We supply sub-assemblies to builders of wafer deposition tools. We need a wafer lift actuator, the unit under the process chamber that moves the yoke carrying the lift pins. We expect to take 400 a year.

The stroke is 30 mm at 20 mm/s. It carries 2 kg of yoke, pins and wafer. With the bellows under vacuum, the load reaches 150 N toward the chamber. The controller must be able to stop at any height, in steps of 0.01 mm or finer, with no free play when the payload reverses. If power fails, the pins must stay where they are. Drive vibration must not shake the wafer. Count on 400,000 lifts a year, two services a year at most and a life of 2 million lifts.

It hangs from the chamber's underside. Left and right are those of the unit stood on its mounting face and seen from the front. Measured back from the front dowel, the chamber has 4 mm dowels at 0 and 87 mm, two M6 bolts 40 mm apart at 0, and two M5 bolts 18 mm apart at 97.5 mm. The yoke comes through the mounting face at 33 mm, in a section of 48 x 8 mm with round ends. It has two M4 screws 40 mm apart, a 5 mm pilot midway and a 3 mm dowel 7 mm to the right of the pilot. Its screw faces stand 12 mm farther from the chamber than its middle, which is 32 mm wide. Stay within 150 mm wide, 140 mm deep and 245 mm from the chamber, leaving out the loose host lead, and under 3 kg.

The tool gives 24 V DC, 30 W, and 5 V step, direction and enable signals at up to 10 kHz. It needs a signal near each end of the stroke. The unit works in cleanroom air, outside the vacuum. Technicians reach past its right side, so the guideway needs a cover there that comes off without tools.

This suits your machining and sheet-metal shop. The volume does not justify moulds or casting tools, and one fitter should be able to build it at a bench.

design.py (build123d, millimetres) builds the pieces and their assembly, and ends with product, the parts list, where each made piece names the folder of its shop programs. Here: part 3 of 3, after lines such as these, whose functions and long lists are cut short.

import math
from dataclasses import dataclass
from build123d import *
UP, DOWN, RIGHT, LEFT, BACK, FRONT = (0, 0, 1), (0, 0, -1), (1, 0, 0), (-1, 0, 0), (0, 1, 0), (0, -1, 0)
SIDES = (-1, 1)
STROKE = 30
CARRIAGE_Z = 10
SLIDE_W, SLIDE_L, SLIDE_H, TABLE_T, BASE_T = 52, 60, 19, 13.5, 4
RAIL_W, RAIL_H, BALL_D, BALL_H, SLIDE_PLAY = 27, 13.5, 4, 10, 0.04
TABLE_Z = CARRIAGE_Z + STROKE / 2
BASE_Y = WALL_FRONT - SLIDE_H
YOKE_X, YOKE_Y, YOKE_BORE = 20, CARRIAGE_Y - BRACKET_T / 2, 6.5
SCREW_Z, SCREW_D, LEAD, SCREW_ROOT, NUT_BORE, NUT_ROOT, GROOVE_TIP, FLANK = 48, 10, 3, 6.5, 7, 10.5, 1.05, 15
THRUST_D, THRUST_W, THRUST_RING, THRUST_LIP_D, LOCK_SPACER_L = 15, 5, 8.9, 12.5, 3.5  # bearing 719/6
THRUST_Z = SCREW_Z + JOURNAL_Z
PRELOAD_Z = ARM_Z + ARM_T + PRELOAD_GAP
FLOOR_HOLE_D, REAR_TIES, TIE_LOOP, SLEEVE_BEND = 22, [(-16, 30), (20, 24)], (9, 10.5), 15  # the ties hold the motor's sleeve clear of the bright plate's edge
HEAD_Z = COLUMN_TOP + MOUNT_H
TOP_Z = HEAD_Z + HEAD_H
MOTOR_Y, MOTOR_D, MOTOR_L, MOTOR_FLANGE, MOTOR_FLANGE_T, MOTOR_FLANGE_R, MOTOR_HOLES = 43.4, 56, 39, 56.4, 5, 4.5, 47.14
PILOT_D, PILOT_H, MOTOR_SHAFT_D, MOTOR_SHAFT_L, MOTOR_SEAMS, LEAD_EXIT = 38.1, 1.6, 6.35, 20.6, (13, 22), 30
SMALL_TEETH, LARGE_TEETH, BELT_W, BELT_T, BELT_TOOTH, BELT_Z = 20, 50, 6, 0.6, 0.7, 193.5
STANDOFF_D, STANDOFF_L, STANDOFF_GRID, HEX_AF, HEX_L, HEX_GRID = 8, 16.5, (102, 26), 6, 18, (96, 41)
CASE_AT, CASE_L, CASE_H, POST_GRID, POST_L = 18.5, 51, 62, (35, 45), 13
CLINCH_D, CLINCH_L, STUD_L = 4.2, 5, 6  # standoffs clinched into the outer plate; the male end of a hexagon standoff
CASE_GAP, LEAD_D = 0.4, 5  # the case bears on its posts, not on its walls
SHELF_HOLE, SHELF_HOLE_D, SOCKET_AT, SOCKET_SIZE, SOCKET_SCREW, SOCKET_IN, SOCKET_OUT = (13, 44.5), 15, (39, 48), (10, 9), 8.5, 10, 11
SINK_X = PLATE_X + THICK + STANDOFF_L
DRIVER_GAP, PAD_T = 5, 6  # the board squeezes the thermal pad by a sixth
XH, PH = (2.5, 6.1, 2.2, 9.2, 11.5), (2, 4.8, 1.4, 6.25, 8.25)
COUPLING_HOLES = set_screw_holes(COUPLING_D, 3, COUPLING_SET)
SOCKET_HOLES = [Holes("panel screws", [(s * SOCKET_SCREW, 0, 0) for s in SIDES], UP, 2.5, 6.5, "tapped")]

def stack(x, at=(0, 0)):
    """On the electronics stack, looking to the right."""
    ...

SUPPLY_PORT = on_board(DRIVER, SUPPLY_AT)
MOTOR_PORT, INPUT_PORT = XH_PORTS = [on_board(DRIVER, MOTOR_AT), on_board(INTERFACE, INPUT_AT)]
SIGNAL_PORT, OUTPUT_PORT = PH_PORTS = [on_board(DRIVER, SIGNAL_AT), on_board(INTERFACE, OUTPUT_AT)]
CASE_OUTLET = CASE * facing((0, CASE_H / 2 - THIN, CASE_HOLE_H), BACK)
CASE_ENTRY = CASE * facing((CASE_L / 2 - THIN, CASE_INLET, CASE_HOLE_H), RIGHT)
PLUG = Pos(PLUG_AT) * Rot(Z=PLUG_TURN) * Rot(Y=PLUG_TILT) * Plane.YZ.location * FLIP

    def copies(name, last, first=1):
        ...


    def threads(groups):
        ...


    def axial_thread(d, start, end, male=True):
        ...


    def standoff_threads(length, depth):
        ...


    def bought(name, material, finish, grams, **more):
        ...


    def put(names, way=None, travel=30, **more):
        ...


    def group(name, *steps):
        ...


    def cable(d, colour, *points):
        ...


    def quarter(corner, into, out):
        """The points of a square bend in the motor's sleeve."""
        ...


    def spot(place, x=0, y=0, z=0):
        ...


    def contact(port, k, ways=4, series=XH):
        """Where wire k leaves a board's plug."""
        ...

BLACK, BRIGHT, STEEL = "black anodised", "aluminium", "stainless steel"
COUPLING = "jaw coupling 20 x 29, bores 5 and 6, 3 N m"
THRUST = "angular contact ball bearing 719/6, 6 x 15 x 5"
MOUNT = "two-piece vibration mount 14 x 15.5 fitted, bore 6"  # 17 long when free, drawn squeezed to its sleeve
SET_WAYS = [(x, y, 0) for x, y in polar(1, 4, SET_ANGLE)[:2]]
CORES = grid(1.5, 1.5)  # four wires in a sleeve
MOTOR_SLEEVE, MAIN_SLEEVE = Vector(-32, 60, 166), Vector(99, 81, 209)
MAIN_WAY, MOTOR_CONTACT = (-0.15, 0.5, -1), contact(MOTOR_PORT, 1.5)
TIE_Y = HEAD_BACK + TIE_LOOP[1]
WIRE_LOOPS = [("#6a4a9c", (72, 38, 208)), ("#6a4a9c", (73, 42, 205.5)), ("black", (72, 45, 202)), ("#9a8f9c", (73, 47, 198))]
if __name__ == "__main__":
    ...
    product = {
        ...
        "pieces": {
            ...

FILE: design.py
            "Upper coupling hub": bought(COUPLING, "aluminium", BRIGHT, 9, threads=threads(COUPLING_HOLES)),
            "Coupling spider": bought(COUPLING, "TPU", "black plastic", 2),
            "Screw bearing inner": bought(THRUST, "bearing steel", "steel", 1.3), "Screw bearing outer": bought(THRUST, "bearing steel", "steel", 2.7),
            "Pulley bearing inner": {"bought": "BEARING 626"}, "Pulley bearing outer": {"bought": "BEARING 626"},
            "Mount bush": bought(MOUNT, "rubber", "#2a6cb4 plastic", 1.6), "Mount ring": bought(MOUNT, "rubber", "#2a6cb4 plastic", 0.3),
            "Mount washer": bought("large washer M4, 15 x 1", "stainless steel", STEEL, 1.3),
            "End bumper": bought("polyurethane bumper washer 18 x 6.3 x 2", "TPU", "#b0242c plastic", 0.5),
            "Bearing shim": bought("precision shim ring 12.5 x 14.9 x 0.2", "stainless steel", STEEL, 0.1),
            "Circlip": bought("internal circlip DIN 472 19 x 1", "spring steel", "blackened steel", 0.8, flexible=True),
            "Spacer": bought("self-clinching standoff 5.4 x 6, through hole 3.2", "stainless steel", STEEL, 0.7),
            "Hex standoff": bought("hexagon standoff M3 x 18, 6 AF", "stainless steel", STEEL, 3.5, threads=axial_thread(3, 0, HEX_L, False)),
            "Driver standoff": bought("male-female hexagon standoff M3 x 5, 6 AF", "stainless steel", STEEL, 1.3, threads=standoff_threads(DRIVER_GAP, DRIVER_GAP - 1)),
            "Module post": bought("male-female hexagon standoff M3 x 13, 6 AF", "stainless steel", STEEL, 3.2, threads=standoff_threads(POST_L, STUD_L)),
            "Tie mount": bought("cable tie saddle mount 9 x 13 for M3", "PA6", "black plastic", 0.4),
            "Cable tie": bought("screw-mount cable tie 3.6 for M3", "PA6", "black plastic", 0.5),
            "Case grommet": bought("split rubber grommet for an 8 hole", "rubber", "black rubber", 0.2),
            "Strain relief": bought("strain relief grommet for an 8 hole, moulded on the main lead", "TPE", "black rubber", 0.3),
            "Shelf grommet": bought("split rubber grommet for a 15 hole", "rubber", "black rubber", 0.4),
            "Thermal pad": bought("self-adhesive silicone thermal pad 18 x 18 x 6, 5 W/mK", "silicone", "grey rubber", 4.5),
            "Optical switch": bought("slotted optical switch EE-SX1330, 3 mm slot, 5 V 10 mA", "PPS", "black plastic", 0.2),
            "Current trimmer": bought("side-adjust trimmer 3386C 20k 0.5 W", "PBT", "#8a7428 plastic", 1),
            "Sensor header": bought("latching header connector 2 x 2, 2 mm pitch, 30 V 1 A", "PA6", "white plastic", 0.5),
            "Supply header": bought("JST XH connector, 2 ways, side entry, 3 A", "PA6", "#b8ad8c plastic", 0.4),
            "Supply plug": bought("JST XH connector, 2 ways, side entry, 3 A", "PA6", "#b8ad8c plastic", 0.3),
            "Board header": bought("JST XH connector, 4 ways, side entry, 3 A", "PA6", "#b8ad8c plastic", 0.7),
            "Board plug": bought("JST XH connector, 4 ways, side entry, 3 A", "PA6", "#b8ad8c plastic", 0.5),
            "Signal header": bought("JST PH connector, 4 ways, side entry, 2 A", "PA6", "#b8ad8c plastic", 0.4),
            "Signal plug": bought("JST PH connector, 4 ways, side entry, 2 A", "PA6", "#b8ad8c plastic", 0.3),
            "Supply socket": bought("keyed panel socket, 2 ways, 24 V 5 A", "PA6", "#b8382c plastic", 3, threads=threads(SOCKET_HOLES)),
            "Main plug": bought("latching cable plug, 4 ways, 24 V 5 A", "PA6", "#c2523f plastic", 5),
            **{name: {"bought": size, "finish": STEEL} for size, names in {
                "ISO4762 M2x4": ["Sensor board screw"], "ISO4762 M2.5x5": ["Flag screw"], "ISO4762 M2.5x6": ["Seat screw"], "ISO4762 M2.5x8": ["Socket screw"],
                "ISO4762 M3x5": ["Shelf screw", "Driver screw"], "ISO4762 M3x6": ["Tie mount screw", "Cable tie screw", "Case screw", "Belt cover screw", "Front cover screw"],
                "ISO4762 M3x8": ["Sensor plate screw", "Stack screw", "Gap cover screw"], "ISO4762 M3x10": ["Cap screw"],
                "ISO4762 M3x12": ["Top screw", "Plate screw"], "ISO4762 M3x16": ["Stop screw", "Bracket screw"],
                "ISO4762 M4x12": ["Table screw"], "ISO4762 M4x16": ["Carriage screw", "Motor screw"], "ISO4762 M4x20": ["Rear screw", "Stop bracket screw"],
                "ISO4762 M4x25": ["Mount screw"], "ISO4762 M5x20": ["Foot screw"], "ISO7380 M4x10": ["Strip screw"], "ISO10642 M3x8": ["End screw"],
                "ISO4026 M3x6": ["Coupling set screw", "Pulley set screw", "Nut lock screw"], "ISO4026 M4x10": ["Hub set screw"],
                "ISO2338 2x6": ["Flag pin"], "ISO2338 2x8": ["Sensor plate pin"], "ISO2338 2x10": ["Preload pin"], "STANDOFF M3x5": ["Module standoff"],
                "ISO2338 3x8": ["Foot dowel", "Carriage dowel", "Top dowel"], "ISO2338 3x16": ["Table dowel", "Base dowel"],
                "ISO4032 M3": ["Stop nut"], "ISO4032 M4": ["Motor nut"], "ISO4035 M6x0.75": ["Lock nut"], "ISO7089 M4": ["Motor washer"],
            }.items() for name in names},
        },
        "bodies": {
            "frame": ["Foot-1"],
            "carriage": ["Slide base-1", "Carriage plate-1", *copies("Carriage screw", 4), *copies("Base dowel", 2), *copies("Carriage dowel", 2), "Nut bracket-1",
                         *copies("Bracket screw", 4), "Flag-1", "Flag screw-1", *copies("Flag pin", 2), "Drive nut-1", "Nut lock screw-1",
                         "Preload spring-1", "Preload nut-1", "Preload pin-1"],
            "spindle": ["Lead screw-1", "End bumper-1", "End washer-1", "End screw-1", *copies("Screw bearing inner", 2), *copies("Lock spacer", 2), *copies("Lock nut", 2),
                        "Lower coupling hub-1", "Coupling spider-1", "Upper coupling hub-1", *copies("Coupling set screw", 4), "Pulley shaft-1",
                        *copies("Pulley bearing inner", 2), "Inner spacer-1", "Large pulley-1", *copies("Hub set screw", 2)],
            "rotor": ["Motor rotor-1", "Small pulley-1", "Pulley set screw-1"],
        },
        "joins": [
            *[[name, "Column-1", "press"] for name in copies("Foot dowel", 2) + copies("Table dowel", 2) + copies("Sensor plate pin", 2)],
            *[[name, "Carriage plate-1", "press"] for name in copies("Carriage dowel", 2) + copies("Base dowel", 2)],
            *[[name, "Nut bracket-1", "press"] for name in ("Preload pin-1", *copies("Flag pin", 2))],
            *[[name, "Head-1", "press"] for name in copies("Top dowel", 2)],
            *[[name, "Electronics plate-1", "press"] for name in copies("Spacer", 4)],
            *[[name, "Outer plate-1", "press"] for name in copies("Module standoff", 4)],
            *[[name, "Lead screw-1", "press"] for name in copies("Screw bearing inner", 2)],
            *[[name, "Pulley shaft-1", "press"] for name in copies("Pulley bearing inner", 2)],
            ["Thermal pad-1", "Heat sink-1", "glue"],
            ["Shelf label-1", "Shelf-1", "glue"], ["Sensor label-1", "Sensor plate-1", "glue"],
            *[[name, "Sensor board-1", "solder"] for name in ("Sensor header-1", *copies("Optical switch", 2))],
            *[[name, "Driver board-1", "solder"] for name in ("Supply header-1", "Current trimmer-1", "Board header-1", "Signal header-1")],
            *[[name, "Interface board-1", "solder"] for name in ("Board header-2", "Signal header-2")],
        ],
        "joints": [
            {"name": "lift", "type": "slide", "on": "frame", "moves": "carriage", "at": (0, BASE_Y + BALL_H, TABLE_Z + SLIDE_L / 2), "axis": UP, "range": [0, STROKE]},
            {"name": "screw", "type": "hinge", "on": "frame", "moves": "spindle", "at": (0, 0, THRUST_Z + THRUST_W), "axis": UP},
            {"name": "motor", "type": "hinge", "on": "frame", "moves": "rotor", "at": (0, MOTOR_Y, TOP_Z), "axis": UP},
        ],
        "stops": [{"joint": "lift", "at": 0, "between": ["Nut bracket-1", "Stop screw-1"]},
                  {"joint": "lift", "at": STROKE, "between": ["Nut bracket-1", "Bearing cap-1"]}],
        "couples": [{"follows": "screw", "drive": "lift", "ratio": -360 / LEAD, "between": ["Lead screw-1", "Drive nut-1"]},
                    {"follows": "motor", "drive": "screw", "ratio": LARGE_TEETH / SMALL_TEETH, "between": ["Small pulley-1", "Large pulley-1"], "belt": "Belt-1"}],
        # The belt gives 2.5 at 95%, the screw 41% at its highest friction, and the preload drags with 0.047 N m. So 150 N asks 0.093 N m of the motor.
        # Its 0.2 N m at 1000 rpm gives 370 N at 20 mm/s; its 0.4 N m at homing speed gives 780 N, and on fresh grease up to 1100 N, which both metal stops take.
        # Without power the preloaded nuts' friction and the motor's detent hold the load.
        "drives": [{"joint": "lift", "by": ["Motor stator-1", "Motor rotor-1"], "rated": 150, "peak": 780, "speed": 20, "brake": False}],
        "tools": [{"on": "Nut bracket-1", "at": (0, YOKE_Y, CARRIAGE_Z), "payload_kg": 2}],
        # Rails: 24 V DC, 3 A fuse, from the host's stop contactor through the supply socket and two black wires to the driver board (J1);
        #   the host's stop button opens that contactor and so cuts the drive. 5 V, 10 mA, for the driver's logic, from the regulator on that board.
        #   A suppressor behind the inlet's diode takes the motor's braking energy, and holds the rail under 33 V.
        #   5 V, 30 mA, from the host through the main plug for the optocouplers; 5 V, 25 mA, from the host through the sensor header.
        # Motor: DRV8825 on the driver board, 1.2 A a phase (1.7 A peak) in half steps, J2, the black sleeve and four leads.
        # Step, direction, enable: main plug, main lead, interface board J1, optocouplers, J2, the wire loop, driver board J3.
        # Limits: two optical switches on the sensor board, read by the host at the sensor header. No brake, encoder or fan.
        "cables": [
            *[cable(1.3, colour, ((-MOTOR_D / 2 - 1, MOTOR_Y + a, TOP_Z - LEAD_EXIT + b), (-1, 0.3, 0.4)),
                    (MOTOR_SLEEVE + (-2 + a, -10 - 1.5 * b, -6.5 + 1.5 * b), (0, 0.7, 0.7)), (MOTOR_SLEEVE + (a, 0, b), (0, 1, 0.25)))
              for colour, (a, b) in zip(("yellow", "green", "white", "red"), CORES)],
            cable(4.5, "black", (MOTOR_SLEEVE, (0, 1, 0.25)), *quarter((-33, TIE_Y, MOTOR_SLEEVE.Z), BACK, RIGHT), *[((x, TIE_Y, HEAD_Z + z + TIE_LOOP[0]), RIGHT) for x, z in REAR_TIES],
                  *quarter((MOTOR_CONTACT.X, TIE_Y, MOTOR_CONTACT.Z), RIGHT, FRONT), (MOTOR_CONTACT, FRONT)),
            *[cable(1.3, colour, (spot(PLUG, 2.8 * a, 2.8 * b), spot(PLUG) - spot(PLUG, z=1)), (MAIN_SLEEVE + (b, -a, 0), MAIN_WAY))
              for colour, (a, b) in zip(("white", "red", "black", "green"), CORES)],
            cable(LEAD_D, "black", (MAIN_SLEEVE, MAIN_WAY), ((96, 92, 192), (0.2, 0.8, -1)), ((106, 103, 161), (-0.1, -0.1, -0.9)),
                  ((96, 96, 146), (-1.1, -0.7, -0.5)), (spot(CASE_ENTRY, z=3), FRONT), (contact(INPUT_PORT, 1.5), FRONT)),
            *[cable(1.2, colour, (contact(OUTPUT_PORT, k, series=PH), UP), (spot(CASE_OUTLET, z=1) + (a, b, 0), UP), (top, LEFT),
                    (spot(stack(SINK_X, SHELF_HOLE), 2 * b, 2 * a), (-1, 0, -0.2)), (contact(SIGNAL_PORT, k, series=PH), DOWN))
              for k, ((colour, top), (a, b)) in enumerate(zip(WIRE_LOOPS, CORES))],
            *[cable(1.5, "black", (spot(stack(SINK_X - SOCKET_IN, SOCKET_AT), 2.1 * side), LEFT), ((31 - side, 56, 204), FRONT),
                    ((35 - 1.5 * side, 29 - 2 * side, 196), (0.2, -0.6, -0.8)), (contact(SUPPLY_PORT, k, 2), DOWN)) for k, side in enumerate(SIDES)],
        ],
        # Set screws, the end screw and the cap's screws go in with threadlocker, which is not listed as a join
        "order": [
            put("Column-1"), put(copies("Foot dowel", 2), DOWN), put(copies("Sensor plate pin", 2), FRONT),
            group("carriage plate", put("Carriage plate-1"), put(copies("Base dowel", 2), FRONT), put(copies("Carriage dowel", 2), FRONT)),
            group("lead screw", put("Lead screw-1"), put("Preload nut-1", DOWN, lead=LEAD, at=(0, 0, PRELOAD_Z))),
            group("nut bracket",
                  put("Nut bracket-1"), put(copies("Flag pin", 2), RIGHT), put("Drive nut-1", DOWN, 60), put("Nut lock screw-1", LEFT), put("Preload spring-1", UP),
                  put("@lead screw", UP, lead=LEAD, at=(0, 0, SCREW_Z)), put("Preload pin-1", UP),
                  put("End bumper-1", path=[(0, 0, -4), (0, -40, 0)]), put("End washer-1", FRONT, 40), put("End screw-1", DOWN, 50),
                  put("Flag-1", RIGHT), put("Flag screw-1", RIGHT), put("Bearing cap-1", UP, 50), put("Bearing shim-1", UP, 50),
                  *[put([f"Screw bearing inner-{k}", f"Screw bearing outer-{k}"], UP, 50) for k in (1, 2)]),
            group("carriage",
                  put(["Slide table-1", "Slide base-1"]), put("@carriage plate", FRONT), put(copies("Carriage screw", 4), FRONT),
                  put("@nut bracket", FRONT), put(copies("Bracket screw", 4), FRONT, 45)),
            put("@carriage", DOWN, 150), put(copies("Cap screw", 4), UP), put("Lock spacer-1", UP, 40), put("Lock nut-1", UP, 40), put("Lock nut-2", UP, 40),
            put(copies("Table dowel", 2), BACK), put(copies("Table screw", 4), BACK),
            put("Stop bracket-1", LEFT), put(copies("Stop bracket screw", 2), DOWN, 70), put("Stop nut-1", DOWN, 50), put("Stop screw-1", DOWN, 60),
            put("Foot-1", DOWN), put(copies("Foot screw", 2), DOWN),
            put("Rear plate-1", BACK), put(copies("Rear screw", 3), BACK), put("Edge strip-1", LEFT), put(copies("Strip screw", 2), LEFT),
            put("Lower coupling hub-1", UP), *map(put, copies("Coupling set screw", 2), SET_WAYS), put("Coupling spider-1", UP), put("Upper coupling hub-1", UP),
            put(copies("Mount sleeve", 4), UP),
            group("head", put("Head-1"), put(copies("Top dowel", 2), UP), put(copies("Mount bush", 4), DOWN)),
            put("@head", UP, 60), put(copies("Mount ring", 4), UP, 60), put(copies("Mount washer", 4), UP, 60), put(copies("Mount screw", 4), UP, 80),
            group("pulley shaft",
                  put("Pulley shaft-1"), put(["Pulley bearing inner-1", "Pulley bearing outer-1"], UP, 60), put("Inner spacer-1", UP, 60), put("Outer spacer-1", UP, 60),
                  put(["Pulley bearing inner-2", "Pulley bearing outer-2"], UP, 60)),
            group("deck",
                  put("Top plate-1"), put("Bearing seat-1", UP), put(copies("Seat screw", 3), UP), put("@pulley shaft", UP, 50), put("Circlip-1", UP, 40),
                  put("Lock spacer-2", UP), put("Large pulley-1", UP), *map(put, copies("Hub set screw", 2), SET_WAYS),
                  put(["Motor stator-1", "Motor rotor-1"], DOWN, 60), put(copies("Corner nut", 2), DOWN, 45), put(copies("Motor washer", 4), UP),
                  put(copies("Motor screw", 4), UP), put(copies("Motor nut", 2), DOWN, 45), put("Small pulley-1", UP), put("Pulley set screw-1", RIGHT),
                  put("Belt-1", in_place="wound")),  # an endless belt, laid over both pulleys and tensioned by sliding the motor back
            put("@deck", UP, 60), put(copies("Top screw", 4), UP),
            *map(put, copies("Coupling set screw", 4, 3), SET_WAYS),  # through the open side and the window, with the hub at rest on the spider
            put("Belt cover-1", UP, 60), put(copies("Belt cover screw", 2), LEFT),
            group("bright plate", put("Electronics plate-1"), put(copies("Spacer", 4), RIGHT), put(copies("Round standoff", 4), RIGHT), put(copies("Stack screw", 4), LEFT)),
            put("@bright plate", RIGHT), put(copies("Plate screw", 4), RIGHT, 40),
            group("driver", put("Driver board-1"), put(["Current trimmer-1", "Supply header-1", "Board header-1", "Signal header-1"], LEFT)),
            group("shelf", put("Shelf-1"), put("Supply socket-1", RIGHT), put(copies("Socket screw", 2), LEFT, 50), put("Shelf label-1", UP)),
            group("heat sink",
                  put("Heat sink-1"), put(copies("Hex standoff", 4), RIGHT), put(copies("Stack screw", 12, 9), LEFT), put("Thermal pad-1", LEFT),
                  put(copies("Driver standoff", 4), LEFT), put("@driver", LEFT), put(copies("Driver screw", 4), LEFT),
                  put(["Supply plug-1", "Signal plug-1"], UP), put("Board plug-1", BACK), put("@shelf", UP), put(copies("Shelf screw", 3), LEFT, 50)),
            put("@heat sink", RIGHT, 60), put(copies("Stack screw", 8, 5), RIGHT),
            group("outer plate", put("Outer plate-1"), put(copies("Module standoff", 4), LEFT)),
            put("@outer plate", RIGHT), put(copies("Stack screw", 16, 13), RIGHT),
            group("interface", put("Interface board-1"), put(["Board header-2", "Signal header-2"], RIGHT)),
            put("@interface", RIGHT), put(copies("Module post", 4), RIGHT),
            put("Board plug-2", BACK), put("Signal plug-2", UP), put("Shelf grommet-1", RIGHT, 10),  # the signal plug comes through the shelf's bare hole
            group("case", put("Module case-1"), put("Case grommet-1", UP), put("Strain relief-1", BACK)),  # both leads enter by the keyholes
            put("@case", RIGHT), put(copies("Case screw", 4), RIGHT),
            group("sensor board", put("Sensor board-1"), put(copies("Optical switch", 2), BACK), put("Sensor header-1", FRONT)),
            group("sensors", put("Sensor plate-1"), put("@sensor board", BACK), put(copies("Sensor board screw", 2), BACK), put("Sensor label-1", FRONT)),
            put("@sensors", FRONT), put(copies("Sensor plate screw", 2), FRONT),
            put("Front cover-1", LEFT, 60), put(copies("Front cover screw", 3), LEFT), put("Gap cover-1", RIGHT), put(copies("Gap cover screw", 2), RIGHT),
            put("Side guard-1", RIGHT), put(copies("Thumbscrew", 2), RIGHT),
            put("Tie mount-1", FRONT), put("Tie mount screw-1", FRONT), put(copies("Cable tie", 2), BACK), put(copies("Cable tie screw", 2), BACK),
            put("Main plug-1", UP),
        ],
        "show": [{"move": {"lift": STROKE}, "seconds": 2}, {"move": {"lift": STROKE / 2}, "seconds": 1}, {"move": {"lift": STROKE}, "seconds": 1},
                 {"move": {"lift": 0}, "seconds": 2}],
        "spec": {
            "grams": 2500,
            "volts": 24, "watts": 30,
            "loads": [{"on": "Nut bracket-1", "newtons": 150, "way": DOWN, "at": (0, YOKE_Y, CARRIAGE_Z)}],
        },
    }
